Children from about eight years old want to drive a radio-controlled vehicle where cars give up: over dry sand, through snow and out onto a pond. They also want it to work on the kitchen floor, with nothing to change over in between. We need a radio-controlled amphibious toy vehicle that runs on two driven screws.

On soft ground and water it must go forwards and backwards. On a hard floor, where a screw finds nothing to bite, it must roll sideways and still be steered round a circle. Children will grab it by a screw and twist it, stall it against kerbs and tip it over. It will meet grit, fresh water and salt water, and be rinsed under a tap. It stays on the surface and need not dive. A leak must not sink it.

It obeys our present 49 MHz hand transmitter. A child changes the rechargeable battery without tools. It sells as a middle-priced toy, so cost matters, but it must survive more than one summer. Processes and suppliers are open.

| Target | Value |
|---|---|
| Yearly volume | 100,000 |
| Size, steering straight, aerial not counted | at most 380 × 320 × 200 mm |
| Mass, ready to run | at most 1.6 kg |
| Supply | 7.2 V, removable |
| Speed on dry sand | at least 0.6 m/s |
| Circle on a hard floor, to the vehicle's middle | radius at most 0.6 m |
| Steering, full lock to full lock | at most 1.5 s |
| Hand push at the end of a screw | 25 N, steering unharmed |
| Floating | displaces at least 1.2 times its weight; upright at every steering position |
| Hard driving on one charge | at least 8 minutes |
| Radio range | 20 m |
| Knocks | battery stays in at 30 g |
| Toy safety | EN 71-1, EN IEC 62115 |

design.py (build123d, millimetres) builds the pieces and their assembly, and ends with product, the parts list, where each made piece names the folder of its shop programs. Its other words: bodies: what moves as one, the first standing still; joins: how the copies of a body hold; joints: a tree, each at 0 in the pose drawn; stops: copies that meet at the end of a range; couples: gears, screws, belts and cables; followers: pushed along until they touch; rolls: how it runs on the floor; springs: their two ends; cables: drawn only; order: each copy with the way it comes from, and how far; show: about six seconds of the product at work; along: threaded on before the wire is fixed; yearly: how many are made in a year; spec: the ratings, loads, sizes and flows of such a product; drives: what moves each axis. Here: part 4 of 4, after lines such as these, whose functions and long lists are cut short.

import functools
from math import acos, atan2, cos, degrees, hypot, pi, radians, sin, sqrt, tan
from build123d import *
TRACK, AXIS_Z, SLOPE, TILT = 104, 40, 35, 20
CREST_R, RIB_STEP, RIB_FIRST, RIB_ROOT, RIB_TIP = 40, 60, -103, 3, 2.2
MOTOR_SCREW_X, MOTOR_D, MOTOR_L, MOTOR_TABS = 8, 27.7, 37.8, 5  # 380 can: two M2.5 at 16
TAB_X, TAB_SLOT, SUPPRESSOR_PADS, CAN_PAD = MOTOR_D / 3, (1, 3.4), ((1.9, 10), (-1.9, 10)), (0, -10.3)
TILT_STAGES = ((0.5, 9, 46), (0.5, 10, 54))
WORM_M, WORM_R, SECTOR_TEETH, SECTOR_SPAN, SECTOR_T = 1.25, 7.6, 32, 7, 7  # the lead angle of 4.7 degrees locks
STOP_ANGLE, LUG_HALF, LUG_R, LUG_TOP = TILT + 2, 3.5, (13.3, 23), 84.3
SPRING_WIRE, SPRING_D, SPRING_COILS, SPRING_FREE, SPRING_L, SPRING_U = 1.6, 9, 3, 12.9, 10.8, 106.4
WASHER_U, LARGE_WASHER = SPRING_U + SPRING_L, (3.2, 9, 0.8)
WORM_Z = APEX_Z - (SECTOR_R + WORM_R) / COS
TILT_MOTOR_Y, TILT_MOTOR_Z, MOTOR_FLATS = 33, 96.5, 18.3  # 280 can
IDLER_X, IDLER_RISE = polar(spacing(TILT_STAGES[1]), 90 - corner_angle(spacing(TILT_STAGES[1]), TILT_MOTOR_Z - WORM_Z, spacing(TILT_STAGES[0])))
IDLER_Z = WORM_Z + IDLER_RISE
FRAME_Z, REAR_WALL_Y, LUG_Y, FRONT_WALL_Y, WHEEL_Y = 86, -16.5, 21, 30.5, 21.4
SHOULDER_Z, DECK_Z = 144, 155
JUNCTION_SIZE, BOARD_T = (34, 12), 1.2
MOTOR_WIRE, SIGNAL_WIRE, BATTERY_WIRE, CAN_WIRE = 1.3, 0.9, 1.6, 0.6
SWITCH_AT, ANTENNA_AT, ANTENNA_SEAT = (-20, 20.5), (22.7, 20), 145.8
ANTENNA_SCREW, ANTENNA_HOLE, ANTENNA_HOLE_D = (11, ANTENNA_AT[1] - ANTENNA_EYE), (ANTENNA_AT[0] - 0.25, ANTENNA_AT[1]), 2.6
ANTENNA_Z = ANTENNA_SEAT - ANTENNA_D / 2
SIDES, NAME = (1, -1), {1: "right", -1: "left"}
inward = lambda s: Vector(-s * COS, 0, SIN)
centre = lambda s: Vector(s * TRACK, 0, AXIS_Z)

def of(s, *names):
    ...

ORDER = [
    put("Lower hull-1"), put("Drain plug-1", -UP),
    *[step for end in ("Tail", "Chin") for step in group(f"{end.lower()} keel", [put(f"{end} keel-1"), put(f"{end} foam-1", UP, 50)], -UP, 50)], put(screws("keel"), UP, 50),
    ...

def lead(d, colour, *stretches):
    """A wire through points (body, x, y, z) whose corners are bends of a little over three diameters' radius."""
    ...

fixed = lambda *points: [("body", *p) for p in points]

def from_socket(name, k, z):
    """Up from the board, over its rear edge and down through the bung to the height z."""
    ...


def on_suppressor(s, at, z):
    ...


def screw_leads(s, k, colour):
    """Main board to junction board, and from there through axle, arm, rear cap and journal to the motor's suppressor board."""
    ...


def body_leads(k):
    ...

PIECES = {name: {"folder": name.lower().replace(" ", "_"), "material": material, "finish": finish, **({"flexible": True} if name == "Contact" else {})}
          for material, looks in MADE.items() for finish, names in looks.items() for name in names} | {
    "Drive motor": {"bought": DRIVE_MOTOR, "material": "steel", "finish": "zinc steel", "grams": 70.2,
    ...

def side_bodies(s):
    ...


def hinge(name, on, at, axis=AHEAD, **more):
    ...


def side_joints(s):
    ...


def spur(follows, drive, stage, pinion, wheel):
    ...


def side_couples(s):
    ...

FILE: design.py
def travel(turns, seconds):
    return {"move": {"right screw": 360 * turns, "left screw": -360 * turns, "roll": 2 * RIB_STEP * turns}, "seconds": seconds}


product = {
    "name": "Radio-controlled amphibious twin-screw vehicle",
    "yearly": 100000,
    "pieces": PIECES,
    "bodies": {"body": ["Lower hull-1"], **side_bodies(1), **side_bodies(-1), "worm": ["Worm-1", "Worm gear-1"], "tilt idler": ["Tilt idler-1"],
               "tilt rotor": ["Tilt rotor-1", "Tilt pinion-1"], "power": ["Switch lever-1"]},
    "joins": [*[[*of(s, a, b), how] for s in SIDES for a, b, how in (
        ("Motor pinion", "Drive rotor", "press"), ("Output gear", "Output shaft", "press"), ("Output pinion", "Output shaft", "press"),
        ("Output bush", "Pod lid", "press"), ("Wire plug", "Pod housing", "press"), ("Pod housing", "Pod lid", "glue"), ("Axle bung", "Axle", "press"),
        ("Suppressor board", "Drive motor", "solder"))],
        *[[*of(s, "Axle bush"), "Lower hull-1", "glue"] for s in SIDES], ["Antenna grommet-1", "Upper shell-1", "press"], ["Drain plug-1", "Lower hull-1", "snap"],
        ["Cover gasket-1", "Upper shell-1", "glue"], ["Neck seal-1", "Head tray-1", "glue"], ["Receiver gasket-1", "Receiver lid-1", "glue"],
        ["Loom bung-1", "Head tray-1", "press"], *[[*of(s, "Lead sleeve"), "Upper shell-1", "press"] for s in SIDES],
        ["Tilt pinion-1", "Tilt rotor-1", "press"], ["Antenna tip-1", "Antenna-1", "snap"], ["Wing-1", "Upper shell-1", "snap"], ["Battery cover-1", "Upper shell-1", "snap"]],
    "joints": [*side_joints(1), *side_joints(-1), hinge("worm", "body", (0, 0, WORM_Z)), hinge("tilt idler", "body", (IDLER_X, WHEEL_Y + 4, IDLER_Z)),
               hinge("tilt rotor", "body", (0, TILT_MOTOR_Y, TILT_MOTOR_Z)),
               {"name": "power", "type": "slide", "on": "body", "moves": "power", "at": [*SWITCH_AT, DECK_Z - 4], "axis": [0, -1, 0], "range": [0, 4]}],
    "stops": [{"joint": f"{NAME[s]} arm", "at": way * STOP_ANGLE, "between": [*of(s, "Axle"), "Lower hull-1"]} for s in SIDES for way in SIDES],
    "couples": [*side_couples(1), *side_couples(-1),
                {"follows": "worm", "drive": "right arm", "ratio": SECTOR_TEETH, "between": ["Worm-1", "Sector-1"]},
                {"follows": "left arm", "drive": "worm", "ratio": 1 / SECTOR_TEETH, "between": ["Sector-2", "Worm-1"]},
                spur("tilt idler", "worm", TILT_STAGES[1], "Tilt idler-1", "Worm gear-1"), spur("tilt rotor", "tilt idler", TILT_STAGES[0], "Tilt pinion-1", "Tilt idler-1")],
    "springs": [{"copy": of(s, "Clutch spring")[0], **{end: [f"{NAME[s]} arm", list(centre(s) + inward(s) * u)] for end, u in (("from", SPRING_U), ("to", WASHER_U))}} for s in SIDES],
    "followers": [{"joint": f"{NAME[s]} plunger", "between": of(s, "Limit plunger", "Sector"), "toward": -1} for s in SIDES],
    # Screws: 29.3 to 1 from 18000 rpm at 7.2 V, current chopped at 3 A. Tilt: 883 to 1 from 5700 rpm at 7.2 V, fused at 0.35 A; the worm locks itself.
    # The one tilt drive moves both arms through the worm; it is listed on the right arm
    "drives": [*[{"joint": f"{NAME[s]} screw", "by": of(s, "Drive motor", "Drive rotor"), "rated": 0.17, "peak": 0.22, "speed": 3600} for s in SIDES],
               {"joint": "right arm", "by": ["Tilt motor-1", "Tilt rotor-1"], "rated": 0.6, "peak": 2, "speed": 38}],
    "rolls": {"along": [0, 1, 0], "wheels": []},  # it has no wheels: in soft ground or water the screws turn against each other and advance one lead a turn, less slip
    # VBAT, 7.2 V, 4 A running and 7 A at most: pack, contacts, battery leads, J1, resettable fuse F1, and Q1, which the power switch turns on through J2; back through Q4, which blocks a reversed pack. Off cuts every drive.
    # +3V3, 20 mA: regulator U2 for the 49 MHz receiver (antenna lead at J8, tuned by trimmer C16), comparator U3 and the decoder U1, which stops all motors when the signal is lost.
    # Left and right screw motors: transistor bridges Q20 to Q25 and Q40 to Q45, J4 and J6, junction board, then one pair of wires through each axle, arm and rear journal; no slip rings.
    # The two inputs of a screw's bridge lock each other out. On each motor's tabs sits a suppressor board: two chokes, 100 nF across, and 10 nF from each tab to the can, by a short bare wire.
    # U3 watches their shunts R2 and R3 for 3 A, U1 stops a screw that has stalled for 2 seconds, and each motor has its own thermal fuse.
    # While both screws turn the same way, U1 chops their voltage to 39%, so that the vehicle doesn't skid on a hard floor.
    # Tilt motor: bridge Q30 to Q35, which brakes it at rest, fuse F2, J5. Limit switches: J3 and J7 to the decoder; each blocks only the way that drives into it.
    # All boards are varnished against damp, the main board lies in its sealed box, and no two of the main board's sockets take the same plug.
    "cables": [*[wire for s, colours in ((1, ("red", "white")), (-1, ("yellow", "purple"))) for k, colour in enumerate(colours) for wire in screw_leads(s, k, colour)],
               *[{**lead(CAN_WIRE, "", [on_suppressor(s, CAN_PAD, z) for z in (BOARD_T, -MOTOR_TABS / 2)]), "finish": "tin"} for s in SIDES],
               *body_leads(0), *body_leads(1),
               lead(SIGNAL_WIRE, "white", from_socket("antenna", 0, 103.6), fixed((28, 60, 104.5), (31, 41, 106), (24, 28, 124), (ANTENNA_SCREW[0] + 8, ANTENNA_SCREW[1] - 1, ANTENNA_Z),
                                                                                       (ANTENNA_SCREW[0] + 1.6, ANTENNA_SCREW[1] - 0.4, ANTENNA_Z)))],
    "order": ORDER,
    "show": [travel(2, 2), {"move": {"right arm": TILT}, "seconds": 0.8}, {"move": {"right arm": -TILT}, "seconds": 1.4}, {"move": {"right arm": 0}, "seconds": 0.8}, travel(0, 1.5)],
    # Afloat, with drums, keels, scoop and tail flooded round their foam, it trims 15 degrees bow down, 11 bow up and 26 bow up with the arms at -20, 0 and +20.
    # At every tilt the axles stay 9 above the water, the gasket of the receiver's box 17, the tilt bay's rim 23 and the battery cover 49; it stays upright even with that bay flooded.
    "spec": {"grams": 1200, "volts": 7.2},
}
